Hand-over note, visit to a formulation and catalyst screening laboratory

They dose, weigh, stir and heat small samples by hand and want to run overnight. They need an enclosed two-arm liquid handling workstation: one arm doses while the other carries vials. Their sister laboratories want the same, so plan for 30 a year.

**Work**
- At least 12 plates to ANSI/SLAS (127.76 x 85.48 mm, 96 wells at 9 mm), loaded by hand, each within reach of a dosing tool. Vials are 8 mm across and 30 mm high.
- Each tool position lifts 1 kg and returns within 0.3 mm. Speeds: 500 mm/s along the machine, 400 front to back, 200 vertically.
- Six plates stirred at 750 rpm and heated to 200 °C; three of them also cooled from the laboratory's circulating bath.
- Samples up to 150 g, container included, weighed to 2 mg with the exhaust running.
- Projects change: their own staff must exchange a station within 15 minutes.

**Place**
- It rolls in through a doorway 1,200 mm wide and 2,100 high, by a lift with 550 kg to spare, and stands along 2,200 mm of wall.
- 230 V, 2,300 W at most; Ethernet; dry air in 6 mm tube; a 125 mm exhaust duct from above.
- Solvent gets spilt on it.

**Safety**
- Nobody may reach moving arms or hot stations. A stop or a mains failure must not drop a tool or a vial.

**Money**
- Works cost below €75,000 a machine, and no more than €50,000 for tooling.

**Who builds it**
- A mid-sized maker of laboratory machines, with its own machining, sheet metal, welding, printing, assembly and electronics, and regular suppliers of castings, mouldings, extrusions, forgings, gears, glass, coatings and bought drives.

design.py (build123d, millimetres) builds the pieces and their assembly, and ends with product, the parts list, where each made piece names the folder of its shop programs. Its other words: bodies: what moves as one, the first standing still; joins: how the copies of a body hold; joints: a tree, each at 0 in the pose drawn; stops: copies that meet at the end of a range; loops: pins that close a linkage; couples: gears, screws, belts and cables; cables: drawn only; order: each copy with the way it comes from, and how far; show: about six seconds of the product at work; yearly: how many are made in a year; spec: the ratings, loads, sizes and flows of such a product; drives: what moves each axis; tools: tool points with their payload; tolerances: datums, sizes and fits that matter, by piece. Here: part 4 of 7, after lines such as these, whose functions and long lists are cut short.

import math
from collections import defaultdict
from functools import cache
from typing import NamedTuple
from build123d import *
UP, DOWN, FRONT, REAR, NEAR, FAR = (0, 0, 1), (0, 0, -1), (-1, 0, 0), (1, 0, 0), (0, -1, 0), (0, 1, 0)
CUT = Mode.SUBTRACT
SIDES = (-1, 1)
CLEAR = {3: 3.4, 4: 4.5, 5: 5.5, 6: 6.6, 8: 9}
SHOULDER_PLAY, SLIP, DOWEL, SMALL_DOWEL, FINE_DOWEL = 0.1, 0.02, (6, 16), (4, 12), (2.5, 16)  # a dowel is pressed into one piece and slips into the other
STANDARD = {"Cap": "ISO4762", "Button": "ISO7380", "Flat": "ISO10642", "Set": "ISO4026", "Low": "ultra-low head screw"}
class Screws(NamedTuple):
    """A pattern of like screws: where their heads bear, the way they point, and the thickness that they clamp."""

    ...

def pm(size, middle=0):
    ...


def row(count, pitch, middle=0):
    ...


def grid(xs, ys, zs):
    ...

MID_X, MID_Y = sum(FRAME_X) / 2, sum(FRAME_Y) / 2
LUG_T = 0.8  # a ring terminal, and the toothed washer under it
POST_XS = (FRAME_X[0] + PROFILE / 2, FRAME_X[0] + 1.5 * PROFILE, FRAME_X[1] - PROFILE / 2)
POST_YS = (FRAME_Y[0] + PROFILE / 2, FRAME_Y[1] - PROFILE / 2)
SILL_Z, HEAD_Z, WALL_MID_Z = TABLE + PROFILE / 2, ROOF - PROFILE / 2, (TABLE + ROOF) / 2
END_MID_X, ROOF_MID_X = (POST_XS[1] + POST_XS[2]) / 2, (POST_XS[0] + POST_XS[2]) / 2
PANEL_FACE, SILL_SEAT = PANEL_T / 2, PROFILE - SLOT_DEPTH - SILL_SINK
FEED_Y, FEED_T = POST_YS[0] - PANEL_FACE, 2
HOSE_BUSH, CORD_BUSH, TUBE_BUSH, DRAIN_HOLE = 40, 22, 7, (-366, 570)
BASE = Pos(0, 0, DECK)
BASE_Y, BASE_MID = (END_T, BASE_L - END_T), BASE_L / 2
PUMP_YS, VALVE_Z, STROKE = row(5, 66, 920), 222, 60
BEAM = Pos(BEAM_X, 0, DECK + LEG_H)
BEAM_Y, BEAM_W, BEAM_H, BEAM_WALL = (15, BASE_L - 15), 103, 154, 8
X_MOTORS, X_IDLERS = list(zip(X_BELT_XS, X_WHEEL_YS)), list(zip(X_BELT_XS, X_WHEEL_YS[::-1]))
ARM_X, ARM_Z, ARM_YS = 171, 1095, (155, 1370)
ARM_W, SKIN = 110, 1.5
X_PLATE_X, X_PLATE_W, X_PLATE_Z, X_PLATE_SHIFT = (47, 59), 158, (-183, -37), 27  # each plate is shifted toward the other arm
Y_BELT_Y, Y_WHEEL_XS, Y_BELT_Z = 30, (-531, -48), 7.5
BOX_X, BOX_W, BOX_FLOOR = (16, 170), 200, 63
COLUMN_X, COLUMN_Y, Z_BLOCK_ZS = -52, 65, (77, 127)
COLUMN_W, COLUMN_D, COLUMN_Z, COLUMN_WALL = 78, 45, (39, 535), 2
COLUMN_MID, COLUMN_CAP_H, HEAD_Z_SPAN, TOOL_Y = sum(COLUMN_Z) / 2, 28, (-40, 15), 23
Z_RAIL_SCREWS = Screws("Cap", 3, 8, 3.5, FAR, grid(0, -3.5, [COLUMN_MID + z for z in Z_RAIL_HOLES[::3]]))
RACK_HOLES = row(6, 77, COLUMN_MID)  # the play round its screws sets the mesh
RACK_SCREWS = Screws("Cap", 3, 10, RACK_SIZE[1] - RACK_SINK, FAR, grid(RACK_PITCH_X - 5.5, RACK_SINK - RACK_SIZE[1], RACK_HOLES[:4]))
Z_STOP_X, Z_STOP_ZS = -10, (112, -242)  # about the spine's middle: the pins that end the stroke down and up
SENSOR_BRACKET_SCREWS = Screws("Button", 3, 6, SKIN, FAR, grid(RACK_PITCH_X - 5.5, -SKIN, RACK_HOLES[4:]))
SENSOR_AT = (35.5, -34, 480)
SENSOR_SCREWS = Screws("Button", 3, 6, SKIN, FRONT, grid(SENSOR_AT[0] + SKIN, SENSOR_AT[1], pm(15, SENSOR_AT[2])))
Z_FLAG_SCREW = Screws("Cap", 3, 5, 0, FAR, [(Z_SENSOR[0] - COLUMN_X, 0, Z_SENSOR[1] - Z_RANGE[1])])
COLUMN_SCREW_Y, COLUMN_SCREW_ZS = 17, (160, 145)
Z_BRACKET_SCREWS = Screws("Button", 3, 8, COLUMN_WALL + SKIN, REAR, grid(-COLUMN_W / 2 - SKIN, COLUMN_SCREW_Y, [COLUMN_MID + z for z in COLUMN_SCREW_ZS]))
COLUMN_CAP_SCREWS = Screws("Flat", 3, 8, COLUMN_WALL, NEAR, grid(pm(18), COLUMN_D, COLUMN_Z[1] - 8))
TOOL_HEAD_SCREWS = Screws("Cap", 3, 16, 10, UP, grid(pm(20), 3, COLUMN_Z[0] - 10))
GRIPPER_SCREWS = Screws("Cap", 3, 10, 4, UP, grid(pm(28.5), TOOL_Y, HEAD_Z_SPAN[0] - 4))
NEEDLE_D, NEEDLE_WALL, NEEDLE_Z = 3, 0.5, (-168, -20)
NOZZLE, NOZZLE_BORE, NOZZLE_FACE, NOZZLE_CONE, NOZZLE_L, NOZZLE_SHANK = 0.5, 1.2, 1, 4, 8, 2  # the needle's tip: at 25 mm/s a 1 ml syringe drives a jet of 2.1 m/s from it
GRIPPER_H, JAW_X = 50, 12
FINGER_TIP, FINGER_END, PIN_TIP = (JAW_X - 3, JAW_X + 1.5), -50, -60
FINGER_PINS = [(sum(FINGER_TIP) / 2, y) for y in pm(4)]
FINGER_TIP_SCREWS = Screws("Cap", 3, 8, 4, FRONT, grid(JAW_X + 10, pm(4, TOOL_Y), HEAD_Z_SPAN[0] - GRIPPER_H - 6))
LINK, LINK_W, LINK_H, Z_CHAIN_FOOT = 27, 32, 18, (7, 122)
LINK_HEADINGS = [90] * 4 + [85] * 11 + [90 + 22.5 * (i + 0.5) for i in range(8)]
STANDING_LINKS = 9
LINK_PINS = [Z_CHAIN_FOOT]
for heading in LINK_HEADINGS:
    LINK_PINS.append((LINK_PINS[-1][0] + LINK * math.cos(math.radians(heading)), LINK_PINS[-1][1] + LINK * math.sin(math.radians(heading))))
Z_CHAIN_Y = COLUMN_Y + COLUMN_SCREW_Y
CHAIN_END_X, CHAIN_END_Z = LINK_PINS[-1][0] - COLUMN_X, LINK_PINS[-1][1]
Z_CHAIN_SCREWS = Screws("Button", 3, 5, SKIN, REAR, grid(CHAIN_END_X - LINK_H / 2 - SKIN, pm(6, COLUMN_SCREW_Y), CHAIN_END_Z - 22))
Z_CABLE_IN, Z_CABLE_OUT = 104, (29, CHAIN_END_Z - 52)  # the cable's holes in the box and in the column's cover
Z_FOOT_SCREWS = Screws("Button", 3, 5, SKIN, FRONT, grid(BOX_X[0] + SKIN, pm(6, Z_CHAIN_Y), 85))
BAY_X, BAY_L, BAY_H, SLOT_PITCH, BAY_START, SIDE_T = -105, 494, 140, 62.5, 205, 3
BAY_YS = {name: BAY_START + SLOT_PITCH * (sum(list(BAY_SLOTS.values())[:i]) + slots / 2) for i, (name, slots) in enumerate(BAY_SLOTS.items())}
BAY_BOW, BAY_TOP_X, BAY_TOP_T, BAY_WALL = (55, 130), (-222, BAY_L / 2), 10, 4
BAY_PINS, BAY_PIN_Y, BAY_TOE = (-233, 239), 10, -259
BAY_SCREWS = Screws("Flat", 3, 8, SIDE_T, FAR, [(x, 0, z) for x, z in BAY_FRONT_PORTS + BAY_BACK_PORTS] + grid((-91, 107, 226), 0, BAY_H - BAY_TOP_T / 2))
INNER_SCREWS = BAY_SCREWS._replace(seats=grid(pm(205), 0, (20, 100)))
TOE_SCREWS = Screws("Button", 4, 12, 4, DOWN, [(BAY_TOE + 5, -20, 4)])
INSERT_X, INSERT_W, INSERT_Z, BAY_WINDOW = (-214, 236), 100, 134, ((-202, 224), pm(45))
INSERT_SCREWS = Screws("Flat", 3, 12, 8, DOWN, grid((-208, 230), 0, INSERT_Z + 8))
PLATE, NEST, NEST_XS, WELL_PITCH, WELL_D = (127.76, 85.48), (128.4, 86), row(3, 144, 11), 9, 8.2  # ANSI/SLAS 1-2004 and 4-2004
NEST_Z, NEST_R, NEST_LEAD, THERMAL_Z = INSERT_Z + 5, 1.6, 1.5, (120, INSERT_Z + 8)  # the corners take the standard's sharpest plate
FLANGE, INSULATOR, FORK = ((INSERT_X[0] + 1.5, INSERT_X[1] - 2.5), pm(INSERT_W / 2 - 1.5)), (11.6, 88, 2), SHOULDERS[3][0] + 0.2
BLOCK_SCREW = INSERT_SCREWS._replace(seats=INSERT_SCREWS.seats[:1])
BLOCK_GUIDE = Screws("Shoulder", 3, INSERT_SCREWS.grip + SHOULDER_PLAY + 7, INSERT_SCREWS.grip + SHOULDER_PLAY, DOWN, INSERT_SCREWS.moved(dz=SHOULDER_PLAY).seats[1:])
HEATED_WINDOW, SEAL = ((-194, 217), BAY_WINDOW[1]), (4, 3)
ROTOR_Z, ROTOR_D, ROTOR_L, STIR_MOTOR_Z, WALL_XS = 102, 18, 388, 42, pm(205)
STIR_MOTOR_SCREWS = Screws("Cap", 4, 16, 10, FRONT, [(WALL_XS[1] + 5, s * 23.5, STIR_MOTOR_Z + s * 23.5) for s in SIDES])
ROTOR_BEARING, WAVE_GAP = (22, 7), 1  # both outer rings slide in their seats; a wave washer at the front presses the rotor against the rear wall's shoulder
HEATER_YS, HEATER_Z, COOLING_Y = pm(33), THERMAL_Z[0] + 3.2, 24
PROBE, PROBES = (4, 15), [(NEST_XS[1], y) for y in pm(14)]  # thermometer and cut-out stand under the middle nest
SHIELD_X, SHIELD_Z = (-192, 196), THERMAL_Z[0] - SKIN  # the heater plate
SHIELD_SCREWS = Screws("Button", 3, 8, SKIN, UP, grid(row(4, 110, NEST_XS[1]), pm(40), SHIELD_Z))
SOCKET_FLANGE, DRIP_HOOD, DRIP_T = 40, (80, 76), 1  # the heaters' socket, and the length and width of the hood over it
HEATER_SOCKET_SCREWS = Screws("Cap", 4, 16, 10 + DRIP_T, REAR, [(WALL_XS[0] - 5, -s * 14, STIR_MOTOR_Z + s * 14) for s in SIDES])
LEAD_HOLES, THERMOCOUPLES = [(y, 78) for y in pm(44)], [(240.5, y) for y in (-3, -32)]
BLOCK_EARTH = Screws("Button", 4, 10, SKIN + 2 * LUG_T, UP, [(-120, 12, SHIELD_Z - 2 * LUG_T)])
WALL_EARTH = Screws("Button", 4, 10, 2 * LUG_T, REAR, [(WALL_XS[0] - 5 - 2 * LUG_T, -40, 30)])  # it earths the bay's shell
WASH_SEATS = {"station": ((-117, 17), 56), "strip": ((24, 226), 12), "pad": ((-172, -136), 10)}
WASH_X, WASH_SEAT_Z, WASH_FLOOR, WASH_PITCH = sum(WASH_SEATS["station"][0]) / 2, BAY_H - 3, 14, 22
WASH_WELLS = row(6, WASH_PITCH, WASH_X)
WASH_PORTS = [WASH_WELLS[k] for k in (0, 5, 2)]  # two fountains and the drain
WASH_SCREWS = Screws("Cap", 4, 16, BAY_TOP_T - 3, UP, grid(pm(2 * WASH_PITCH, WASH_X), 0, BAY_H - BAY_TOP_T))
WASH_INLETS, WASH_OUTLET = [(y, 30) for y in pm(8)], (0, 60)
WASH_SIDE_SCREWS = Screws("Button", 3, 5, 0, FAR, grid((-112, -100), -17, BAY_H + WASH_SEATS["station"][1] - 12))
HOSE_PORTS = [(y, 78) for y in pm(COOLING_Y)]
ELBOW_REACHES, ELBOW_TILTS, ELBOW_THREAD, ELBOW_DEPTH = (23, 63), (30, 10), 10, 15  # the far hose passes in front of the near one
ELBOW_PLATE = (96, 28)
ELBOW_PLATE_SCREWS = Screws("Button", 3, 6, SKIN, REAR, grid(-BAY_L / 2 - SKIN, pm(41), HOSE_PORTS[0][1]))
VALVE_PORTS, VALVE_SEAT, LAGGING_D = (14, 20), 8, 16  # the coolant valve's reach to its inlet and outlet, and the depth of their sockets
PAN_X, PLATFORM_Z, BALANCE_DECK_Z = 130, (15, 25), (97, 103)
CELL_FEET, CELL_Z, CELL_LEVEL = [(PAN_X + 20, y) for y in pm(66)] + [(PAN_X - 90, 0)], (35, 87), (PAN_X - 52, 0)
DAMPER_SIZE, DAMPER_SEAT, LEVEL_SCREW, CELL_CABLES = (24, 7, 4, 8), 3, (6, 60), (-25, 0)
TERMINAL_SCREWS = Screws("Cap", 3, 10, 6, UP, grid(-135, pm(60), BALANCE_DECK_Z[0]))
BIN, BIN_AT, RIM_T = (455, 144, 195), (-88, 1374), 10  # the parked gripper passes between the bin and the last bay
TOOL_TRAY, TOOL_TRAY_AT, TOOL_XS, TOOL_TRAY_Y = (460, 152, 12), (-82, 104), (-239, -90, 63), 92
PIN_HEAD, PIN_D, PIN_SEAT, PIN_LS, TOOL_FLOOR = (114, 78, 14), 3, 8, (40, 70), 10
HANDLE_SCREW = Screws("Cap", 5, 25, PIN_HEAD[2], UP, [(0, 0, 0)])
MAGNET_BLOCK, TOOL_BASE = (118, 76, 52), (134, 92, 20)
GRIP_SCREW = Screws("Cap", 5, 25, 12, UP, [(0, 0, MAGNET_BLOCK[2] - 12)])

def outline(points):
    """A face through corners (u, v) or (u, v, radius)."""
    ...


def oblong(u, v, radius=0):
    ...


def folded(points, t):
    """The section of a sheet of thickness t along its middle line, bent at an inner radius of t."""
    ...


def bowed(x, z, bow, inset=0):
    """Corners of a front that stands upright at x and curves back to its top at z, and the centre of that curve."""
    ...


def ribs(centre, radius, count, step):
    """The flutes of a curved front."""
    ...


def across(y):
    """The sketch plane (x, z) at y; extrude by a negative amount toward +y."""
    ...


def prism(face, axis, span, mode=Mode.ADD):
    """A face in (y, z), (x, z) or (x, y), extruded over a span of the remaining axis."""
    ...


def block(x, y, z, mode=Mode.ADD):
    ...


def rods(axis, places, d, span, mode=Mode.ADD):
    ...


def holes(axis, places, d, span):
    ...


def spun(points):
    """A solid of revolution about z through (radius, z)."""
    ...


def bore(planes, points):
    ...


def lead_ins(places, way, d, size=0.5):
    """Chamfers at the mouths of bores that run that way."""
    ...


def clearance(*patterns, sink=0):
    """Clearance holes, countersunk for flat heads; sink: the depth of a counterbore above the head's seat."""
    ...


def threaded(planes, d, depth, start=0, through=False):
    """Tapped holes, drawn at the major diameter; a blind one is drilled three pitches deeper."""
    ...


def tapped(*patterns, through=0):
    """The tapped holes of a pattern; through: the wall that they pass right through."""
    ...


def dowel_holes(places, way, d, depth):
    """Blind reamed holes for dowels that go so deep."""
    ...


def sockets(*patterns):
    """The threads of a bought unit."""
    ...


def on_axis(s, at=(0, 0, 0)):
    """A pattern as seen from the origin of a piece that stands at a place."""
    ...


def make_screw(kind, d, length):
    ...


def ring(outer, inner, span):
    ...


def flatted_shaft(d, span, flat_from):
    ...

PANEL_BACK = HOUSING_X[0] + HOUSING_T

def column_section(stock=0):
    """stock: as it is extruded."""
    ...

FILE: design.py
def make_column_spine():
    """About its middle, and alike end for end, so that it serves on either side of the arm."""
    at, half = (0, 0, COLUMN_MID), COLUMN_W / 2
    with BuildPart() as spine:
        with BuildSketch():
            add(column_section())
        extrude(amount=COLUMN_Z[1] - COLUMN_MID, both=True)
        tapped(on_axis(Z_RAIL_SCREWS, at), through=6)
        holes("Y", [(RACK_SCREWS.seats[0][0], z - COLUMN_MID) for z in RACK_HOLES] + [(Z_STOP_X, s * z) for z in Z_STOP_ZS for s in SIDES], 3, (0, 6))
        holes("Y", [(x, s * (z - COLUMN_MID)) for x, _, z in Z_FLAG_SCREW.seats for s in SIDES], 3, (0, 6))
        holes("X", [(COLUMN_SCREW_Y, z) for z in pm(COLUMN_SCREW_ZS[0])], 3, pm(half))
        holes("X", [(COLUMN_SCREW_Y, z) for z in pm(COLUMN_SCREW_ZS[1])], 3, (-half, 0))
        tool = on_axis(TOOL_HEAD_SCREWS, at)
        tapped(tool, tool._replace(way=DOWN, seats=[(x, y, -z) for x, y, z in tool.seats]))
    return spine.part


def column_outline(inset, y0):
    half, deep, bevel = COLUMN_W / 2 - inset, COLUMN_D - inset, 8 - 0.6 * inset
    return [(-half, y0), (-half, deep - bevel, 5 - inset), (bevel - half, deep, 5 - inset), (half - bevel, deep, 5 - inset), (half, deep - bevel, 5 - inset), (half, y0)]


@cache
def column_cover_section():
    return outline(column_outline(0, 11) + column_outline(COLUMN_WALL, 11)[::-1])


def make_column_cover():
    with BuildPart() as cover:
        with BuildSketch(Plane.XY.offset(HEAD_Z_SPAN[1] + 0.5)):
            add(column_cover_section())
        extrude(amount=COLUMN_Z[1] - HEAD_Z_SPAN[1] - 0.5)
        holes("X", [(COLUMN_SCREW_Y, COLUMN_MID + z) for z in (-COLUMN_SCREW_ZS[0], *COLUMN_SCREW_ZS)], CLEAR[3], pm(COLUMN_W))
        holes("X", [Z_CABLE_OUT], 10, pm(COLUMN_W))
        clearance(COLUMN_CAP_SCREWS)
    return cover.part


def make_column_cap():
    half, bevel = COLUMN_W / 2, 6
    with BuildPart() as cap:
        with BuildSketch(across(16)):
            add(outline([(-half, 0), (half, 0), (half, COLUMN_CAP_H, 24), (-half, COLUMN_CAP_H, 24)]))
        extrude(amount=16 - COLUMN_D)
        chamfer(cap.faces().sort_by(Axis.Y)[-1].edges().filter_by(lambda edge: edge.center().Z > 0), bevel / 2)
        tongue = [(30, 2), (30, 0), (25, 0, 4.5), (25, -14)]
        prism(outline(tongue + [(-p[0], *p[1:]) for p in tongue[::-1]]), "Y", (24, COLUMN_D - COLUMN_WALL))
        tapped(COLUMN_CAP_SCREWS.moved(dz=-COLUMN_Z[1]))
    return cap.part


def make_tool_head():
    """The tool interface: M6 for a needle holder, two M3 for a gripper."""
    (low, seam), top = HEAD_Z_SPAN, COLUMN_Z[0]
    with BuildPart() as head:
        prism(outline(column_outline(0, -5)), "Z", (low, seam))
        prism(outline(column_outline(COLUMN_WALL + 0.3, -5)), "Z", (seam, top))
        prism(oblong(pm(31), (low + 8, top - 10), 6.5), "Y", (-5, 36), CUT)
        holes("Z", [seat[:2] for seat in TOOL_HEAD_SCREWS.seats], 7, (low, low + 8))
        holes("Z", [(0, TOOL_Y)], 6, (low, low + 8))
        holes("Z", [(0, TOOL_Y)], 9, (top - 10, top))
        clearance(TOOL_HEAD_SCREWS)
        tapped(GRIPPER_SCREWS, through=12)
    return head.part


HOLDER_SET = -24


def make_needle_holder():
    with BuildPart() as holder:
        with BuildSketch(Plane.XZ):
            add(outline([(1.55, 7), (2.4, 7), (3, 6.4), (3, 2), (2.3, 2), (2.3, 0), (5, 0), (5, -4), (3, -4), (3, -19), (5, -19), (5, -29), (1.55, -29)]))
        revolve(axis=Axis.Z)
        holes("X", [(0, HOLDER_SET)], 3, (-5, 0))
    return holder.part


def make_needle():
    """About the face of its tip."""
    return ring(NEEDLE_D, NEEDLE_D - 2 * NEEDLE_WALL, (NOZZLE_L, NEEDLE_Z[1] - NEEDLE_Z[0]))


NOZZLE_SEAT, NOZZLE_THROAT = (NEEDLE_D - SLIP) / 2 - NEEDLE_WALL, 4
NOZZLE_OUTSIDE = [(NOZZLE_FACE / 2, 0), (NEEDLE_D / 2, NOZZLE_CONE), (NEEDLE_D / 2, NOZZLE_L), (NOZZLE_SEAT, NOZZLE_L), (NOZZLE_SEAT, NOZZLE_L + NOZZLE_SHANK)]
NOZZLE_INSIDE = [(NOZZLE_BORE / 2, NOZZLE_L + NOZZLE_SHANK), (NOZZLE_BORE / 2, NOZZLE_THROAT), (0, NOZZLE_THROAT - 0.3 * NOZZLE_BORE), (0, 0)]


def make_needle_tip():
    """Its shank is laser-welded into the needle; it opens in its square end, so that it empties a well."""
    with BuildPart() as tip:
        add(spun(NOZZLE_OUTSIDE + NOZZLE_INSIDE))
        holes("Z", [(0, 0)], NOZZLE, (0, NOZZLE_THROAT))
    return tip.part


def make_sensor_bracket():
    """About the column's datum."""
    with BuildPart() as bracket:
        x = SENSOR_AT[0] + SKIN / 2
        prism(folded([(20, -SKIN / 2), (x, -SKIN / 2), (x, -58)], SKIN), "Z", (RACK_HOLES[4] - 5, COLUMN_Z[1]))
        clearance(SENSOR_BRACKET_SCREWS, SENSOR_SCREWS)
    return bracket.part


SENSOR_OWN = on_axis(SENSOR_SCREWS, SENSOR_AT)


def make_pressure_sensor():
    """In one needle's line, where it finds the liquid's surface; about the middle of its back."""
    with BuildPart() as sensor:
        prism(oblong(pm(18), pm(25), 4), "X", (-40, 0))
        rods("X", [(6, 12), (-6, -12)], 11, (-52, -40))
        rods("Z", [(-24, 0)], 9, (25, 35))
        sockets(SENSOR_OWN)
    return sensor.part


def make_gripper():
    """About the middle of its flange's top; its brake stands out on the side away from the arm."""
    with BuildPart() as body:
        prism(oblong(pm(33), pm(14), 3), "Z", (-4, 0))
        prism(oblong(pm(22), pm(14), 3), "Z", (-GRIPPER_H, -4))
        rods("Y", [(0, -20)], 24, (-20, -14))
        block(pm(22), pm(6.05), (-GRIPPER_H, 8.05 - GRIPPER_H), CUT)
        clearance(on_axis(GRIPPER_SCREWS, (0, TOOL_Y, HEAD_Z_SPAN[0])))
    return body.part


JAW_OWN = on_axis(FINGER_TIP_SCREWS, (0, TOOL_Y, HEAD_Z_SPAN[0] - GRIPPER_H))


def make_gripper_rear_jaw():
    with BuildPart() as jaw:
        block((FINGER_TIP[0], JAW_X + 6), pm(8), (-12, -0.05))
        block((-JAW_X, JAW_X + 4), (0.5, 6), (0, 8))
        block((FINGER_TIP[0], JAW_X + 4), (0.5, 6), (-1, 0))
        sockets(JAW_OWN)
    return jaw.part


def make_gripper_front_jaw():
    return make_gripper_rear_jaw()


def make_gripper_finger():
    face, back = FINGER_TIP
    with BuildPart() as finger:
        with BuildSketch(Plane.XZ):
            add(outline([(JAW_X + 6, -1), (JAW_X + 10, -1), (JAW_X + 10, -27, 12), (back, -42, 8), (back, FINGER_END), (face, FINGER_END), (face, -40, 12), (JAW_X + 6, -25, 8)]))
        extrude(amount=8, both=True)
        clearance(JAW_OWN)
        dowel_holes([(x, y, FINGER_END) for x, y in FINGER_PINS], UP, FINE_DOWEL[0], FINE_DOWEL[1] + PIN_TIP - FINGER_END)
    return finger.part


def chain_link(length=LINK, eye=True, pin=True):
    """One link along x: its outer plates have the eyes at x = 0, its inner ones the pins at its far end."""
    half, r = LINK_W / 2, LINK_H / 2
    with BuildPart() as link:
        block((0, length), pm(half), pm(r))
        rods("Y", [(0, 0)] * eye + [(length, 0)] * pin, LINK_H, pm(half))
        block((-r, length + r), pm(half - 4), pm(r - 2.5 if eye and pin else r - 5), CUT)
        if eye:
            holes("Y", [(0, 0)], LINK_H + 1, pm(half - 1.9))
            block((-r, r + 0.5), pm(half - 4), pm(r), CUT)
            holes("Y", [(0, 0)], 5.3, pm(half))
        if pin:
            for s in SIDES:
                holes("Y", [(length, 0)], LINK_H + 1, (s * (half - 2.1), s * half))
                rods("Y", [(length, 0)], 5, (s * (half - 3), s * half))
            block((length - r - 0.5, length + r), pm(half - 4), pm(r), CUT)
    return link.part


def make_z_chain_link():
    return chain_link()


FOOT_L, END_L = 52, 30
Z_FOOT_OWN = Z_FOOT_SCREWS.moved(dy=-Z_CHAIN_Y)
LINK_PLACES = [Pos(x, 0, z) * Rot(0, -heading, 0) for (x, z), heading in zip(LINK_PINS, LINK_HEADINGS)]
Z_END_OWN = Z_CHAIN_SCREWS._replace(way=UP, seats=grid(22, pm(6), -LINK_H / 2 - SKIN))


def make_z_chain_foot():
    """The end link, and as one with it the links that never leave their stops."""
    end, link = chain_link(FOOT_L, eye=False), chain_link()
    with BuildPart() as foot:
        add([LINK_PLACES[0] * Pos(-FOOT_L) * end] + [place * link for place in LINK_PLACES[:STANDING_LINKS]])
        for s in SIDES:
            rods("Y", LINK_PINS[:STANDING_LINKS], 5.4, (s * (LINK_W / 2 - 3), s * (LINK_W / 2 - 0.6)))
        sockets(Z_FOOT_OWN)
        holes("X", [(0, Z_CABLE_IN)], 14, (Z_CHAIN_FOOT[0], BOX_X[0]))
    return foot.part


def make_z_chain_end():
    link = chain_link(END_L, pin=False)
    with BuildPart() as end:
        add(link)
        sockets(Z_END_OWN)
    return end.part


def make_z_chain_bracket():
    """About the cover's front face, in the middle of the chain."""
    at = (-COLUMN_W / 2, COLUMN_SCREW_Y, CHAIN_END_Z)
    front, shelf = CHAIN_END_X - LINK_H / 2 - SKIN / 2 - at[0], -66
    with BuildPart() as bracket:
        prism(folded([(-SKIN / 2, -102), (-SKIN / 2, shelf), (front, shelf), (front, -14)], SKIN), "Y", pm(LINK_W / 2 + 2))
        clearance(on_axis(Z_BRACKET_SCREWS, at), on_axis(Z_CHAIN_SCREWS, at))
    return bracket.part


# ---------------------------------------------------------------- deck bays
def inner(slots):
    """Half the width between a bay's side plates."""
    return (slots * SLOT_PITCH - 1) / 2 - SIDE_T


def from_sides(s, slots):
    near = s.moved(dy=-inner(slots) - SIDE_T)
    return near, near.mirrored()


@cache
def bay_front_section():
    x = -BAY_L / 2
    (outer, centre), inside = bowed(x, BAY_H, BAY_BOW), bowed(x, BAY_H - 10, (BAY_BOW[0] - 10, BAY_BOW[1]), BAY_WALL)[0]
    with BuildSketch() as section:
        add(outline([(BAY_TOE, 0), (BAY_TOE, 4), (x, 4, 1)] + outer + [(BAY_TOP_X[0], BAY_H), (BAY_TOP_X[0], BAY_H - 14)] + inside[::-1] + [(x + BAY_WALL, 13, 2), (-227, 13), (-227, 0)]))
        ribs(centre, BAY_BOW[1], 8, 3)
    return section.sketch


def bay_front(slots, ports=(), d=TUBE_BUSH, screws=()):
    with BuildPart() as front:
        prism(bay_front_section(), "Y", pm(inner(slots)))
        tapped(*from_sides(BAY_SCREWS._replace(seats=BAY_SCREWS.seats[:2]), slots))
        tapped(*screws, through=BAY_WALL)
        clearance(TOE_SCREWS)
        holes("Z", [(BAY_PINS[0], BAY_PIN_Y)], 6.1, (0, 13))
        lead_ins([(BAY_PINS[0], BAY_PIN_Y, 0)], UP, 6.1)
        if ports:
            holes("X", ports, d, pm(6, -BAY_L / 2))
    return front.part


def make_narrow_bay_front():
    return bay_front(1, [WASH_OUTLET])


def make_bay_front():
    return bay_front(2)


def make_cooled_bay_front():
    return bay_front(2, HOSE_PORTS, ELBOW_THREAD, [ELBOW_PLATE_SCREWS])


def make_elbow_plate():
    with BuildPart() as plate:
        with BuildSketch(Plane.YZ.offset(-BAY_L / 2)):
            with Locations((0, HOSE_PORTS[0][1])):
                RectangleRounded(*ELBOW_PLATE, 3)
            with Locations(HOSE_PORTS):
                Circle(7.5, mode=CUT)
        extrude(amount=-SKIN)
        clearance(ELBOW_PLATE_SCREWS)
    return plate.part


def make_wide_bay_front():
    return bay_front(4)


@cache
def bay_back_section():
    x = BAY_L / 2
    return outline([(x, 0), (x, BAY_H - BAY_TOP_T), (x - BAY_WALL, BAY_H - BAY_TOP_T), (x - BAY_WALL, 13, 2), (x - 15, 13), (x - 15, 0)])


def bay_back(slots, ports=()):
    with BuildPart() as back:
        prism(bay_back_section(), "Y", pm(inner(slots)))
        tapped(*from_sides(BAY_SCREWS._replace(seats=BAY_SCREWS.seats[2:3]), slots))
        holes("Z", [(BAY_PINS[1], BAY_PIN_Y)], 6.3, (0, 13))
        lead_ins([(BAY_PINS[1], BAY_PIN_Y, 0)], UP, 6.3)
        if ports:
            holes("X", ports, TUBE_BUSH, pm(6, BAY_L / 2))
    return back.part


def make_narrow_bay_back():
    return bay_back(1, WASH_INLETS)


def make_bay_back():
    return bay_back(2)


def make_wide_bay_back():
    return bay_back(4)


def bay_side(side, *patterns):
    """About its outer face."""
    with BuildPart() as plate:
        with BuildSketch(Plane.XZ):
            add(outline([(-BAY_L / 2, 0)] + bowed(-BAY_L / 2, BAY_H, BAY_BOW)[0] + [(BAY_L / 2, BAY_H), (BAY_L / 2, 0)]))
        extrude(amount=side * SIDE_T)
        clearance(*(s.mirrored(-side) for s in (BAY_SCREWS, *patterns)))
    return plate.part


def make_bay_near_side():
    return bay_side(-1)


def make_bay_far_side():
    return bay_side(1)


def make_fitted_near_side():
    return bay_side(-1, INNER_SCREWS)


def make_fitted_far_side():
    return bay_side(1, INNER_SCREWS)


def bay_top(slots):
    block(BAY_TOP_X, pm(inner(slots)), (BAY_H - BAY_TOP_T, BAY_H))
    tapped(*from_sides(BAY_SCREWS._replace(seats=BAY_SCREWS.seats[3:]), slots))


def bay_frame(window, plugs=()):
    with BuildPart() as frame:
        bay_top(2)
        prism(oblong(INSERT_X, pm(INSERT_W / 2), 5.5), "Z", (INSERT_Z, BAY_H), CUT)
        prism(oblong(*window, 5.5), "Z", (BAY_H - BAY_TOP_T, BAY_H), CUT)
        tapped(INSERT_SCREWS, through=4)
        if plugs:
            holes("Z", plugs, 6, (BAY_H - BAY_TOP_T, BAY_H))
    return frame.part


def make_bay_frame():
    return bay_frame(BAY_WINDOW)


def make_heated_bay_frame():
    return bay_frame(HEATED_WINDOW)


def make_cooled_bay_frame():
    return bay_frame(HEATED_WINDOW, THERMOCOUPLES)


def make_block_seal():
    """Drawn free."""
    wide, high = SEAL
    with BuildPart() as seal:
        with BuildSketch(Plane.XY.offset(INSERT_Z)):
            add(oblong(*((low - wide, top + wide) for low, top in HEATED_WINDOW), 5.5 + wide))
            add(oblong(*HEATED_WINDOW, 5.5), mode=CUT)
        extrude(amount=high)
    return seal.part


def make_thermocouple_socket():
    with BuildPart() as socket:
        prism(oblong(pm(4), pm(11), 1.5), "Z", (0, 12))
        rods("Z", [(0, 0)], 6, (1 - BAY_TOP_T, 0))
        for y in pm(4):
            block(pm(0.4), pm(1.5, y), (4, 12), CUT)
    return socket.part


def make_balance_frame():
    with BuildPart() as frame:
        bay_top(4)
        prism(oblong(INSERT_X, pm(inner(4) - 10), 5.5), "Z", (BAY_H - BAY_TOP_T, BAY_H), CUT)
    return frame.part


def make_wash_bay_top():
    with BuildPart() as top:
        bay_top(1)
        for x, _ in WASH_SEATS.values():
            prism(oblong((x[0] - 0.3, x[1] + 0.3), pm(17.3), 3.3), "Z", (WASH_SEAT_Z, BAY_H), CUT)
        holes("Z", [(x, 0) for x in WASH_PORTS], 10, (BAY_H - BAY_TOP_T, BAY_H))
        clearance(WASH_SCREWS)
    return top.part


def wash_block(name, wells, d, floor):
    (x0, x1), high = WASH_SEATS[name]
    top = high + BAY_H - WASH_SEAT_Z
    prism(oblong(pm((x1 - x0) / 2), pm(17), 3.5), "Z", (0, top))
    holes("Z", [(x, 0) for x in wells], d, (floor, top))
    return top


def make_wash_station():
    """Solvent wells up in the two end wells, and runs over their weirs into the drained trough between them."""
    with BuildPart() as station:
        top = wash_block("station", [x - WASH_X for x in WASH_PORTS[:2]], 12, WASH_FLOOR)
        prism(oblong(pm(WASH_WELLS[-2] - WASH_X + 6), pm(6), 5.5), "Z", (WASH_FLOOR, top), CUT)
        block(pm(WASH_WELLS[-1] - WASH_X), pm(2.25), (top - 8, top), CUT)
        holes("Z", [(x - WASH_X, 0) for x in WASH_PORTS], 6, (0, WASH_FLOOR))
        tapped(*(on_axis(s, (WASH_X, 0, WASH_SEAT_Z)) for s in (WASH_SCREWS, WASH_SIDE_SCREWS)))
    return station.part


def make_reservoir_strip():
    with BuildPart() as strip:
        wash_block("strip", row(8, 25), 20, 4)
    return strip.part


def make_blot_pad():
    with BuildPart() as pad:
        wash_block("pad", [0], 22, 4)
    return pad.part


def insert_outline():
    return oblong((INSERT_X[0] + 0.3, INSERT_X[1] - 0.3), pm(INSERT_W / 2 - 0.3), 5.5)


def nests(plate):
    for x in NEST_XS:
        prism(oblong(pm(NEST[0] / 2, x), pm(NEST[1] / 2), NEST_R), "Z", (NEST_Z, THERMAL_Z[1]), CUT)
    chamfer([edge for rim in plate.faces().sort_by(Axis.Z)[-1].inner_wires() for edge in rim.edges()], NEST_LEAD)


def make_nest_plate():
    """Each nest is a ledge round a window."""
    with BuildPart() as plate:
        prism(insert_outline(), "Z", (INSERT_Z, THERMAL_Z[1]))
        nests(plate)
        for x in NEST_XS:
            prism(oblong(pm(NEST[0] / 2 - 5, x), pm(NEST[1] / 2 - 5), 5.5), "Z", (INSERT_Z, NEST_Z), CUT)
        clearance(INSERT_SCREWS)
    return plate.part


RACK_BORES, RACK_CUPS = [(x, y) for x in row(3, 46, -135) for y in pm(24)], [(108, 0), (186, 0)]
RACK_DEPTH, RINSE_DRAIN = 20, (-17.5, 0)


def make_rack_plate():
    """It hangs into the frame's window, deep enough for its vials' bores to have a floor."""
    top, (x0, x1) = THERMAL_Z[1], BAY_WINDOW[0]
    with BuildPart() as plate:
        prism(insert_outline(), "Z", (INSERT_Z, top))
        prism(oblong((x0 + 2, x1 - 2), pm(BAY_WINDOW[1][1] - 2), 5.5), "Z", (top - RACK_DEPTH - 4, INSERT_Z))
        holes("Z", RACK_BORES, 25, (top - RACK_DEPTH, top))
        holes("Z", [(x, y) for x in row(4, 30, 2) for y in row(3, 27)], 16, (top - RACK_DEPTH, top))
        holes("Z", RACK_CUPS, 50, (top - RACK_DEPTH - 4, top))
        clearance(INSERT_SCREWS)
    return plate.part


def make_dispense_head():
    with BuildPart() as head:
        with BuildSketch(Plane.XZ):
            add(outline([(0, -8), (12.3, -8), (12.3, 0), (17, 0), (17, 29), (16, 30), (0, 30)]))
        revolve(axis=Axis.Z)
        bore([Plane((0, 0, 30), z_dir=DOWN)], [(0, 0), (2, 0), (2, 14), (0, 15.2)])
    return head.part


def make_dispense_stem():
    with BuildPart() as pin:
        add(spun([(0, 0), (1.7, 0), (2, 0.8), (2, 60), (0, 60)]))
    return pin.part


def make_tip_cup():
    with BuildPart() as cup:
        with BuildSketch(Plane.XZ):
            add(outline([(0, -8), (24.8, -8), (24.8, 0), (34, 0), (34, 27), (33, 28), (10, 28), (10, 6), (0, 6)]))
        revolve(axis=Axis.Z)
    return cup.part


def make_rinse_cup():
    """A needle pumps system liquid into the chimney's bore; it rises round the needle, washes its outside, and runs over into the drained moat."""
    with BuildPart() as cup:
        with BuildSketch(Plane.XZ):
            add(outline([(0, -8), (24.8, -8), (24.8, 0), (34, 0), (34, 28), (30, 28), (30, 6), (7, 6), (7, 40), (0, 40)]))
        revolve(axis=Axis.Z)
        bore([Plane((0, 0, 40), z_dir=DOWN)], [(0, 0), (3.25, 0), (3.25, 42), (0, 43.95)])
        holes("Z", [RINSE_DRAIN], 6, (-8, 6))
    return cup.part


THERMAL_X, COOLING_X, HEATER = (-192, 214), (-170, 181), (6.5, 200)


def make_thermal_block():
    """Three nests, and the fork at its rear; underneath, two probes' bores, and grooves from end to end for the heaters and for a cooling loop."""
    low, fork = THERMAL_Z[0], BLOCK_GUIDE.seats[0][0]
    with BuildPart() as thermal:
        prism(oblong(*FLANGE, 5.5), "Z", (INSERT_Z + INSULATOR[2], THERMAL_Z[1]))
        prism(oblong(THERMAL_X, pm(44), 5), "Z", (low, INSERT_Z + INSULATOR[2]))
        nests(thermal)
        prism(oblong((fork - 4.5, fork + 10), pm(FORK / 2), 2), "Z", (INSERT_Z, THERMAL_Z[1]), CUT)
        with BuildSketch(Plane.XY.offset(low)):
            for r, mode in ((COOLING_Y + 3.1, Mode.ADD), (COOLING_Y - 3.1, CUT)):
                add(outline([(THERMAL_X[0] - 1, -r), (COOLING_X[1] + r, -r, r), (COOLING_X[1] + r, r, r), (THERMAL_X[0] - 1, r)]), mode=mode)
        extrude(amount=6, mode=CUT)
        for y in HEATER_YS:
            block(THERMAL_X, pm(HEATER[0] / 2, y), (low, 2 * HEATER_Z - low), CUT)
        r, deep = PROBE[0] / 2 + 0.05, PROBE[1]
        bore([Plane((x, y, low)) for x, y in PROBES], [(0, 0), (r, 0), (r, deep), (0, deep + 0.6 * r)])
        clearance(BLOCK_SCREW)
        tapped(BLOCK_EARTH, SHIELD_SCREWS)
    return thermal.part


def make_heater_plate():
    """It clamps the heaters in their grooves, and its bright face keeps the block's radiation out of the bay."""
    with BuildPart() as plate:
        with BuildSketch(Plane.XY.offset(SHIELD_Z)):
            add(oblong(SHIELD_X, pm(44), 3))
            for y in pm(COOLING_Y):
                add(oblong((SHIELD_X[0] - 10, COOLING_X[0] + 5), pm(4, y), 3), mode=CUT)
            with Locations(PROBES):
                Circle(PROBE[0] / 2 + 1, mode=CUT)
        extrude(amount=SKIN)
        clearance(SHIELD_SCREWS, BLOCK_EARTH)
    return plate.part


def make_insulator():
    """A strip under each end of a heated block, which touches the frame nowhere else."""
    with BuildPart() as strip:
        with BuildSketch():
            RectangleRounded(*INSULATOR[:2], 2)
            Circle(FORK / 2, mode=CUT)
        extrude(amount=INSULATOR[2])
    return strip.part

SOCKET_OWN = HEATER_SOCKET_SCREWS._replace(way=DOWN, seats=[(y, STIR_MOTOR_Z - z, HEATER_SOCKET_SCREWS.grip) for _, y, z in HEATER_SOCKET_SCREWS.seats])


def make_heater_socket():
    """Keyed; its flange lies on its hood at z = 0, and its potted leads leave through the front wall's middle."""
    with BuildPart() as socket:
        prism(oblong(pm(SOCKET_FLANGE / 2), pm(SOCKET_FLANGE / 2), 4), "Z", (-9, 0))
        rods("Z", [(0, 0)], 36, (-30, -9))
        holes("Z", [(0, 0)], 28, (-30, -12))
        block(pm(2), (0, 16), (-30, -12), CUT)
        sockets(SOCKET_OWN)
    return socket.part


def make_drip_hood():
    """About the socket's middle on the front wall; its roof falls toward the rear and sheds condensate beyond the plug."""
    long, wide = DRIP_HOOD
    with BuildPart() as hood:
        prism(folded([(DRIP_T / 2, -SOCKET_FLANGE / 2 - 2), (DRIP_T / 2, 24.5), (long, 20.5)], DRIP_T), "Y", pm(wide / 2))
        holes("X", [(0, 0)], 22, (0, DRIP_T))
        clearance(on_axis(HEATER_SOCKET_SCREWS, (WALL_XS[0] + 5, 0, STIR_MOTOR_Z)))
    return hood.part


def make_heater_plug():
    with BuildPart() as plug:
        rods("Z", [(0, 0)], 28, (-30, -13))
        block(pm(1.8), (0, 15.5), (-30, -13))
        add(spun([(0, -30), (18, -30), (18, -58), (7, -72), (0, -72)]))
    return plug.part


def probe(d, length):
    with BuildPart() as cartridge:
        add(spun([(0, -3), (d / 2 - 0.03, -3), (d / 2 - 0.03, length - 0.5), (0, length - 0.5)]))
    return cartridge.part


def make_cartridge_heater():
    return probe(*HEATER)


def make_block_thermometer():
    return probe(*PROBE)


def make_thermal_cut_out():
    return probe(*PROBE)


COOLING_R, COOLING_END = 15, -BAY_L // 2 - ELBOW_DEPTH
VALVE_AT = (COOLING_X[0] - COOLING_R, *HOSE_PORTS[0])
FEED_X, LOOP_START = (COOLING_END, VALVE_AT[0] - VALVE_PORTS[0] + VALVE_SEAT), VALVE_AT[2] + VALVE_PORTS[1] - VALVE_SEAT
LAGGING_X = (8 - BAY_L / 2, WALL_XS[0] - 5)


def make_cooling_loop():
    """From the valve's outlet round the block to the return elbow, which is never shut."""
    top, (rise, _, low) = THERMAL_Z[0] + 3, VALVE_AT
    with BuildPart() as loop:
        with BuildLine():
            FilletPolyline((rise, -COOLING_Y, LOOP_START), (rise, -COOLING_Y, top), (COOLING_X[1], -COOLING_Y, top), radius=COOLING_R)
            ThreePointArc((COOLING_X[1], -COOLING_Y, top), (COOLING_X[1] + COOLING_Y, 0, top), (COOLING_X[1], COOLING_Y, top))
            FilletPolyline((COOLING_X[1], COOLING_Y, top), (rise, COOLING_Y, top), (rise, COOLING_Y, low), (COOLING_END, COOLING_Y, low), radius=COOLING_R)
        with BuildSketch(Plane.XY.offset(LOOP_START)):
            with Locations((rise, -COOLING_Y)):
                Circle(3)
                Circle(2, mode=CUT)
        sweep()
    return loop.part


def make_coolant_feed():
    return ring(6, 4, (0, FEED_X[1] - FEED_X[0]))


def make_coolant_valve():
    """An angle valve, drawn open: its inlet points to the front, its outlet up, and its coil to the rear."""
    inlet, outlet = VALVE_PORTS
    with BuildPart() as valve:
        block(pm(7), pm(7), pm(7))
        rods("X", [(0, 0)], 11, (-inlet, -7))
        rods("Z", [(0, 0)], 11, (7, outlet))
        rods("X", [(0, 0)], 10, (7, 16))
        rods("X", [(0, 0)], 20, (16, 48))
        holes("X", [(0, 0)], 6, (-inlet, VALVE_SEAT - inlet))
        holes("Z", [(0, 0)], 6, (outlet - VALVE_SEAT, outlet))
        holes("X", [(0, 0)], 4, (-inlet, 2.5))
        holes("Z", [(0, 0)], 4.2, (-2.5, outlet))
    return valve.part


def make_lagging():
    return ring(LAGGING_D, 6, (0, LAGGING_X[1] - LAGGING_X[0]))


def stirrer_wall(seat):
    """About its inner face: the seat of a 608 bearing, so deep, and the holes for leads."""
    at, d = (WALL_XS[1] - 5, 0, 0), ROTOR_BEARING[0] + SLIP
    with BuildSketch(Plane.YZ) as blank:
        add(oblong(pm(inner(2)), (10, THERMAL_Z[0] - 2)))
        with Locations(LEAD_HOLES):
            Circle(5.5, mode=CUT)
    extrude(blank.sketch, 10)
    holes("X", [(0, ROTOR_Z)], d, (0, seat))
    holes("X", [(0, ROTOR_Z)], 17, (seat, 10))
    lead_ins([(0, 0, ROTOR_Z)], REAR, d)
    tapped(*(on_axis(s, at) for s in from_sides(INNER_SCREWS, 2)))


def make_stirrer_wall():
    """The rear one: it locates the rotor, and the motor slides in its slots to tighten the belt."""
    with BuildPart() as wall:
        stirrer_wall(ROTOR_BEARING[1])
        with BuildSketch(Plane.YZ):
            with Locations((0, STIR_MOTOR_Z)):
                SlotCenterToCenter(3, 22.1, rotation=90)
            with Locations([place[1:] for place in STIR_MOTOR_SCREWS.seats]):
                SlotCenterToCenter(3, CLEAR[STIR_MOTOR_SCREWS.d], rotation=90)
        extrude(amount=10, mode=CUT)
    return wall.part


def make_front_stirrer_wall():
    """Its bearing floats on a wave washer; it carries the heaters' socket, and lets the coolant's tubes pass."""
    with BuildPart() as wall:
        stirrer_wall(ROTOR_BEARING[1] + WAVE_GAP)
        holes("X", [(0, STIR_MOTOR_Z)], 22, (0, 10))
        holes("X", HOSE_PORTS, 8, (0, 10))
        holes("X", [(-y, z) for _, y, z in HEATER_SOCKET_SCREWS.seats], CLEAR[HEATER_SOCKET_SCREWS.d], (0, 10))
        holes("X", [(-y, z) for _, y, z in WALL_EARTH.seats], WALL_EARTH.d, (0, 10))
    return wall.part


def make_rotor_sleeve():
    return ring(ROTOR_D, ROTOR_D - 2, pm(ROTOR_L / 2))


def make_rotor_magnet():
    with BuildPart() as magnet:
        Cylinder(ROTOR_D / 2 - 1.05, 120)
    return magnet.part


def rotor_end(journal):
    """A plug for the sleeve, whose end lies at z = 0, and the journal for a 608 bearing."""
    r = ROTOR_D / 2
    with BuildPart() as end:
        with BuildSketch(Plane.XZ):
            add(outline([(0, -12), (r - 1.55, -12), (r - 1.05, -11.5), (r - 1.05, 0), (r, 0), (r, 2), (5.5, 2), (5.5, 6), (4, 6), (4, 5.5 + journal), (3.5, 6 + journal), (0, 6 + journal)]))
        revolve(axis=Axis.Z)
        if journal > 10:
            block((3.5, 5), pm(5), (journal - 6, journal + 6), CUT)
    return end.part


def make_rotor_plain_end():
    return rotor_end(8)


def make_rotor_drive_end():
    return rotor_end(24)


STIR_MOTOR_OWN = STIR_MOTOR_SCREWS._replace(way=DOWN, seats=[(s * 23.5, s * 23.5, 10) for s in SIDES])


def make_stir_motor():
    with BuildPart() as motor:
        prism(oblong(pm(28.5), pm(28.5), 4), "Z", (-9, 0))
        rods("Z", [(0, 0)], 56, (-94, -9))
        rods("Z", [(0, 0)], 21.95, (0, 2))
        holes("Z", [(0, 0)], 8.1, (-20, 2))
        sockets(STIR_MOTOR_OWN)
    return motor.part


def make_stir_motor_shaft():
    return flatted_shaft(8, (-19.9, 24), 12)


def balance_plate(x, z):
    block(x, pm(inner(4)), z)
    tapped(*from_sides(INNER_SCREWS, 4))


def make_balance_platform():
    """It closes the bay from wall to wall against the air of the base's fans."""
    with BuildPart() as platform:
        balance_plate(pm(BAY_L / 2 - BAY_WALL - 0.5), PLATFORM_Z)
        holes("Z", [CELL_CABLES], 10, PLATFORM_Z)
        holes("Z", CELL_FEET, DAMPER_SIZE[2], PLATFORM_Z)
    return platform.part


def make_balance_deck():
    with BuildPart() as deck:
        balance_plate((-236, 241), BALANCE_DECK_Z)
        holes("Z", [(PAN_X, 0)], 70, BALANCE_DECK_Z)
        holes("Z", [(-135, 0), CELL_LEVEL], 12, BALANCE_DECK_Z)
        holes("Z", CELL_FEET[:2], 7, BALANCE_DECK_Z)
        clearance(TERMINAL_SCREWS)
    return deck.part


CELL_OWN, TERMINAL_OWN = [(x - PAN_X, y) for x, y in CELL_FEET], on_axis(TERMINAL_SCREWS, (-135, 0, BALANCE_DECK_Z[1]))
PAN_Z = 108


def make_weigh_cell():
    """With its pan, its bubble level, and the threads of its three levelling screws."""
    with BuildPart() as cell:
        prism(oblong((-100, 40), pm(78), 10), "Z", CELL_Z)
        rods("Z", [(CELL_LEVEL[0] - PAN_X, CELL_LEVEL[1])], 14, (CELL_Z[1], CELL_Z[1] + 6))
        rods("Z", [(0, 0)], 10, (CELL_Z[1], PAN_Z))
        rods("Z", [(0, 0)], 44, (PAN_Z - 2, PAN_Z))
        holes("Z", CELL_OWN, LEVEL_SCREW[0], CELL_Z)
    return cell.part


def make_balance_terminal():
    with BuildPart() as terminal:
        prism(oblong(pm(70), pm(88), 4), "Z", (0, 12))
        block((-62, -8), pm(74), (11, 12), CUT)
        sockets(TERMINAL_OWN)
    return terminal.part


def make_draft_ring():
    with BuildPart() as draft:
        with BuildSketch(Plane.XZ):
            add(outline([(25, -6), (34.8, -6), (34.8, 0), (78, 0), (78, 3), (42, 12), (25, 12)]))
        revolve(axis=Axis.Z)
    return draft.part


def make_weigh_cup():
    with BuildPart() as cup:
        with BuildSketch(Plane.XZ):
            add(outline([(0, 0), (17, 0), (17, 30), (14.5, 30), (14.5, 4), (0, 4)]))
        revolve(axis=Axis.Z)
    return cup.part


# ---------------------------------------------------------------- labware and hand tools
WELLS = [(x, y) for x in row(12, WELL_PITCH) for y in row(8, WELL_PITCH)]


def labware(high, deep):
    with BuildPart() as plate:
        with BuildSketch():
            RectangleRounded(*PLATE, 3.2)
        extrude(amount=high)
        holes("Z", WELLS, WELL_D, (high - deep, high))
    return plate.part


def make_vial_block():
    """A 30 mm vial stands 9 mm proud, for the gripper."""
    return labware(32, 21)


def make_well_plate():
    """The four threads in its rim take a lid."""
    with BuildPart() as plate:
        add(labware(14, 12))
        threaded([Plane((*place, 14), z_dir=DOWN) for s in SIDES for place in ((s * 59, 0), (0, s * 39))], 3, 6)
    return plate.part


def make_teach_plate():
    """Engraved with a cross, diagonals and rings, on which the needles are taught."""
    with BuildPart() as plate:
        with BuildSketch():
            RectangleRounded(*PLATE, 3.2)
        extrude(amount=16)
        with BuildSketch(Plane.XY.offset(16)):
            for r in (30, 24, 18, 12):
                Circle(r + 0.6)
                Circle(r - 0.6, mode=CUT)
            SlotOverall(116, 1.2)
            SlotOverall(74, 1.2, rotation=90)
            for turn in pm(45):
                SlotOverall(108, 1.2, rotation=turn)
        extrude(amount=-0.4, mode=CUT)
        holes("Z", [(x, y) for x in pm(54) for y in pm(33)], 3.4, (0, 16))
    return plate.part


def make_nest_cover():
    with BuildPart() as cover:
        with BuildSketch():
            RectangleRounded(*PLATE, 3.2)
        extrude(amount=3.5)
        with BuildSketch(Plane.XY.offset(3.5)):
            RectangleRounded(140, 104, 3)
        extrude(amount=8)
        holes("Z", [(0, y) for y in pm(47.5)], 4.5, (3.5, 11.5))
    return cover.part


def make_bin_shell():
    long, wide, high = BIN
    with BuildPart() as shell:
        x = long / 2 - SKIN / 2
        prism(folded([(-x, high), (-x, SKIN / 2), (x, SKIN / 2), (x, high)], SKIN), "Y", pm(wide / 2 - SKIN))
    return shell.part


def make_bin_side():
    long, _, high = BIN
    with BuildPart() as side:
        with BuildSketch(Plane.XZ):
            add(outline([(-long / 2, high), (-long / 2, 0, 2 * SKIN), (long / 2, 0, 2 * SKIN), (long / 2, high)]))
        extrude(amount=SKIN / 2, both=True)
    return side.part


def make_bin_rim():
    long, wide, _ = BIN
    with BuildPart() as rim:
        with BuildSketch():
            RectangleRounded(long + 6, wide + 6, 5)
        extrude(amount=RIM_T)
        with BuildSketch():
            RectangleRounded(long - 2 * SKIN - 1, wide - 2 * SKIN - 1, 3)
        extrude(amount=-5)
        prism(oblong(pm(long / 2 - 14), pm(wide / 2 - 14), 9), "Z", (-5, RIM_T), CUT)
    return rim.part


def make_tip_chute():
    with BuildPart() as chute:
        z = SKIN / 2
        prism(folded([(-72, 75), (-72, z), (72, z), (72, 75)], SKIN), "X", pm(200))
    return chute.part


def make_tool_tray():
    with BuildPart() as tray:
        with BuildSketch():
            RectangleRounded(*TOOL_TRAY[:2], 4)
        extrude(amount=TOOL_TRAY[2])
        for x in TOOL_XS:
            prism(oblong(pm(68, x - TOOL_TRAY_AT[0]), pm(47, TOOL_TRAY_Y - TOOL_TRAY_AT[1]), 5.5), "Z", (TOOL_FLOOR, TOOL_TRAY[2]), CUT)
    return tray.part


def make_pin_head():
    with BuildPart() as head:
        with BuildSketch():
            RectangleRounded(*PIN_HEAD[:2], 3)
        extrude(amount=PIN_HEAD[2])
        bore([Plane((x, y, 0)) for x, y in WELLS], [(0, 0), (PIN_D / 2 + 0.3, 0), (PIN_D / 2, 0.3), (PIN_D / 2, PIN_SEAT + 1), (0, PIN_SEAT + 1.9)])
        clearance(HANDLE_SCREW)
    return head.part


def tool_pin(length):
    with BuildPart() as pin:
        Cylinder(PIN_D / 2, length, align=(Align.CENTER, Align.CENTER, Align.MIN))
        chamfer(pin.edges().filter_by(GeomType.CIRCLE), 0.3)
    return pin.part


def make_short_pin():
    return tool_pin(PIN_LS[0])


def make_long_pin():
    return tool_pin(PIN_LS[1])


def make_tool_handle():
    with BuildPart() as handle:
        with BuildSketch(Plane.XZ):
            add(outline([(0, 0), (13, 0), (13, 98), (10, 101), (0, 101)]))
        revolve(axis=Axis.Z)
        tapped(HANDLE_SCREW.moved(dz=-PIN_HEAD[2]))
    return handle.part


def make_magnet_block():
    """Fluted outside; the pocket underneath takes the magnet that pulls the stir discs."""
    long, wide, high = MAGNET_BLOCK
    with BuildPart() as body:
        with BuildSketch():
            RectangleRounded(long, wide, 3)
            with Locations([(x, y) for x in row(12, WELL_PITCH) for y in pm(wide / 2 + 1.8)]):
                Circle(3.4, mode=CUT)
        extrude(amount=26)
        with BuildSketch(Plane.XY.offset(26)):
            RectangleRounded(long, wide, 3)
        extrude(amount=high - 26)
        prism(oblong(pm(50.1), pm(30.1), 5.5), "Z", (0, 10), CUT)
        clearance(GRIP_SCREW, sink=high - 12)
    return body.part


def make_tool_magnet():
    with BuildPart() as magnet:
        prism(oblong(pm(50), pm(30), 6), "Z", (0.5, 10))
    return magnet.part


def make_tool_grip():
    with BuildPart() as grip:
        with BuildSketch(Plane.XZ):
            add(outline([(0, 0), (11, 0), (11, 38, 20), (6.5, 56, 30), (10.5, 104, 30), (9, 120, 6), (0, 120)]))
        revolve(axis=Axis.Z)
        sockets(GRIP_SCREW.moved(dz=-MAGNET_BLOCK[2]))
    return grip.part


def make_tool_base():
    long, wide, high = TOOL_BASE
    with BuildPart() as base:
        with BuildSketch():
            RectangleRounded(long, wide, 6)
        extrude(amount=high)
        prism(oblong(pm(long / 2 - 2.5), pm(wide / 2 - 3), 4.2), "Z", (high - 3, high), CUT)
    return base.part


def make_tool_guard():
    with BuildPart() as guard:
        x = TOOL_BASE[0] / 2 - 4.5
        prism(folded([(-x, 0), (-x, 115), (x, 115), (x, 0)], 3), "Y", pm(38))
        holes("Z", [(0, 0)], 24, (110, 120))
    return guard.part


# ---------------------------------------------------------------- putting it together
class Site(NamedTuple):
    """Where copies go: a datum, the body that they move with, the groups in which they are built aside, and the hand."""

    place: Location = Location()
    body: str = "frame"
    tag: str = ""
    groups: tuple = ()
    side: int = 1


COPIES, BODIES, JOINS, ORDER, GROUPS = defaultdict(list), defaultdict(list), [], [], {}
HERE = [Location()]


def on(origin, z=UP, x=None):
    return Plane(origin, x_dir=x, z_dir=z).location


def handed(way, side):
    return [way[0], way[1] * side, way[2]]


def moving(sites, body):
    return [site._replace(body=f"{body} {site.tag}".strip()) for site in sites]


def aside(sites, name, come=UP, travel=300):
    """The same sites on the bench: what is put there goes in afterwards as one group."""
    return [site._replace(groups=(*site.groups, (f"{name} {site.tag}".strip(), tuple(handed(come, site.side)), travel))) for site in sites]


def steps_of(groups):
    steps = ORDER
    for name, come, travel in groups:
        entries = GROUPS.setdefault(name, [{"group": name, "steps": []}, {"put": ["@" + name], "from": list(come), "travel": travel}])
        steps[:] = [step for step in steps if all(step is not entry for entry in entries)] + entries
        steps = entries[0]["steps"]
    return steps


def fit(make, sites, at=HERE, come=UP, travel=None, name=None, join=None, same_step=False, singly=False, in_place=None):
    """Copies of one piece at each site, and their step of the assembly. join: (how, the pieces that they meet)."""
    name = name or make.__name__[5:].replace("_", " ").capitalize()
    shape, copies = built(make), []
    for site in sites:
        steps, way = steps_of(site.groups), handed(come, site.side)
        for k, place in enumerate(at(site.side) if callable(at) else at):
            copy, label = shape.moved(site.place * place), f"{name}-{len(COPIES[name]) + 1}"
            box = copy.bounding_box(optimal=False)
            JOINS.extend([label, other, join[0]] for kind in (join or ())[1:] for other, room, body in COPIES[kind] if body == site.body and meet(box, room))
            COPIES[name].append((label, box, site.body))
            BODIES[site.body].append(label)
            copies.append(copy)
            if same_step:
                last = [step for step in steps if step.get("site") == (site.tag, k if singly else 0)][-1]
                last["put"].append(label)
            elif k and not singly:
                steps[-1]["put"].append(label)
            else:
                far = travel or round(abs(box.size.dot(Vector(way))) + 20)
                steps.append({"put": [label], "site": (site.tag, k), **({"in_place": in_place} if in_place else {"from": way, "travel": far})})
    return copies


@cache
def built(make):
    return make()


def meet(a, b):
    return all(p <= s + 0.2 and r <= q + 0.2 for p, q, r, s in zip(a.min, a.max, b.min, b.max))


@cache
def screw_maker(kind, d, length):
    SCREWS[name := f"{kind} screw M{d}x{length}"] = f"{STANDARD[kind]} M{d}x{length}"
    return name, lambda: make_screw(kind, d, length)


SCREWS = {}


def drive(s, sites, travel=None):
    name, make = screw_maker(s.kind, s.d, s.length)
    come = tuple(-v for v in s.way)
    return fit(make, sites, lambda side: [on(seat, handed(come, side)) for seat in s.mirrored(side).seats], come, travel, name)


def set_screw(length, tip, come, d=3):
    """A set screw whose tip bears at a point."""
    return Screws("Set", d, length, 0, tuple(-v for v in come), [tuple(t + length * v for t, v in zip(tip, come))])


def slot_nuts(s, across_slot, further=0):
    return [on(Vector(seat) + Vector(s.way) * (s.grip + further), s.way, across_slot) for seat in s.seats]


def nut_faces(*patterns):
    return [on(Vector(seat) + Vector(s.way) * s.grip, -Vector(s.way)) for s in patterns for seat in s.seats]


def under_head(s, layers, x=None):
    """An earth screw's ring terminal (1) or toothed washer (2)."""
    return [on(Vector(s.seats[0]) + Vector(s.way) * (layers * LUG_T), -Vector(s.way), x)]


def at_seats(s):
    return [on(seat, -Vector(s.way)) for seat in s.seats]


def in_feed(places):
    return [on((x, FEED_Y - FEED_T, z), NEAR) for x, z in places]


def spots(places, z=0):
    return [Pos(*place, z) for place in places]


FLOOR, BASE_SITE, BEAM_SITE = [Site()], [Site(BASE)], [Site(BEAM)]
ENDS = [Site(Pos(0, MID_Y, 0), tag=tag, side=side) for tag, side in (("near", -1), ("far", 1))]
BASE_ENDS = [site._replace(place=BASE * Pos(0, BASE_MID, 0)) for site in ENDS]
BEAM_ENDS = [site._replace(place=BEAM * Pos(0, BASE_MID, 0)) for site in ENDS]
STAND, DECK_SITE = aside(FLOOR, "stand"), aside(BASE_SITE, "deck")
INLETS, SERVICES, PUMP_ROW = aside(BASE_SITE, "inlets", FAR, 70), aside(BASE_SITE, "service housing"), aside(BASE_SITE, "pump housing")
SWITCH_BENCH, LID_BENCH, TRACK_BENCH = aside(BASE_SITE, "switch panel"), aside(BASE_SITE, "hatch lid", travel=40), aside(FLOOR, "door track", FRONT, 100)
FRONT_COVER, BEAM_MIDDLE = aside(BEAM_SITE, "front cover", FRONT, 60), [Site(BEAM * Pos(0, BASE_MID, 0))]
TOP_JOINER = aside(BEAM_MIDDLE, "top joiner", travel=70)
PUMPS = [PUMP_ROW[0]._replace(place=BASE * Pos(PANEL_BACK, y, 0), tag=str(k)) for k, y in enumerate(PUMP_YS, 1)]
X_DRIVES = [Site(BEAM * Pos(x, y, BEAM_H), tag=str(k)) for k, (x, y) in enumerate(X_MOTORS, 1)]
X_RETURNS = [Site(BEAM * Pos(x, y, BEAM_H), tag=str(k), side=SIDES[y > BASE_MID]) for k, (x, y) in enumerate(X_IDLERS, 1)]
X_DRIVE_BENCH, X_RETURN_BENCH = aside(X_DRIVES, "x servo", travel=160), aside(X_RETURNS, "x idler", travel=40)
ARMS = [Site(Pos(ARM_X, y, ARM_Z), f"arm {k}", str(k)) for k, y in enumerate(ARM_YS, 1)]
ARM_ENDS = [site._replace(side=side) for site, side in zip(ARMS, SIDES)]
X_PLATES = [site._replace(place=site.place * Pos(0, -site.side * X_PLATE_SHIFT, 0)) for site in ARM_ENDS]
ARM_SIDES = [site._replace(side=side, tag=f"{site.tag}{side}") for site in ARMS for side in SIDES]
ARM_BENCH, HEADS_SITE = aside(ARMS, "arm", FRONT, 60), moving(ARMS, "carriage")
Y_DRIVES, Y_RETURNS = ([site._replace(place=site.place * Pos(x, Y_BELT_Y, 0)) for site in ARMS] for x in Y_WHEEL_XS[::-1])
Y_DRIVE_BENCH, Y_RETURN_BENCH, BOX_BENCH = aside(Y_DRIVES, "y servo", travel=140), aside(Y_RETURNS, "y idler", travel=40), aside(HEADS_SITE, "box floor", REAR, 180)
CHEEKS = [site._replace(side=side, tag=str(2 * k + j + 1)) for k, site in enumerate(HEADS_SITE) for j, side in enumerate(SIDES)]
COLUMNS = [site._replace(place=site.place * Pos(COLUMN_X, site.side * COLUMN_Y, 0)) for site in moving(CHEEKS, "column")]
COLUMN_BENCH, CHEEK_JOINED = aside(COLUMNS, "column", FAR, 90), aside(CHEEKS, "column", FAR, 90)
CHEEK_BENCH = aside(CHEEK_JOINED, "cheek", NEAR, 40)
HEAD_BENCH = aside(COLUMNS, "tool head", DOWN, 60)
NEEDLES, GRIPPER = [HEAD_BENCH[k] for k in (0, 1, 3)], [COLUMNS[2]]
GRIPPER_BENCH = aside(GRIPPER, "gripper", DOWN, 40)
JAWS = [GRIPPER_BENCH[0]._replace(body=f"jaw {k}", place=GRIPPER[0].place * Pos(0, -TOOL_Y, HEAD_Z_SPAN[0] - GRIPPER_H) * Rot(0, 0, 180 * (k - 1)), side=1) for k in (1, 2)]
FINGER_BENCH = aside([jaw._replace(tag=jaw.body) for jaw in JAWS], "finger", DOWN, 40)
LINKS = [site._replace(body=f"link {site.tag}.{i}", place=site.place * Pos(0, site.side * Z_CHAIN_Y, 0) * LINK_PLACES[i]) for site in CHEEKS for i in range(STANDING_LINKS, len(LINK_PLACES))]
BAYS = {name: Site(BASE * Pos(BAY_X, y, 0), tag=name) for name, y in BAY_YS.items()}
ROOF_BENCH, BIN_BENCH = aside(FLOOR, "roof", travel=220), aside([Site(BASE * Pos(*BIN_AT, 0))], "bin", travel=30)
WALLS = aside([Site(Pos(x, y, WALL_MID_Z) * Rot(0, 0, turn), tag=str(turn)) for x, y, turn in ((END_MID_X, FEED_Y, 0), (END_MID_X, POST_YS[1] + PANEL_FACE, 180), (POST_XS[2] + PANEL_FACE, MID_Y, 90))], "wall", travel=1450)
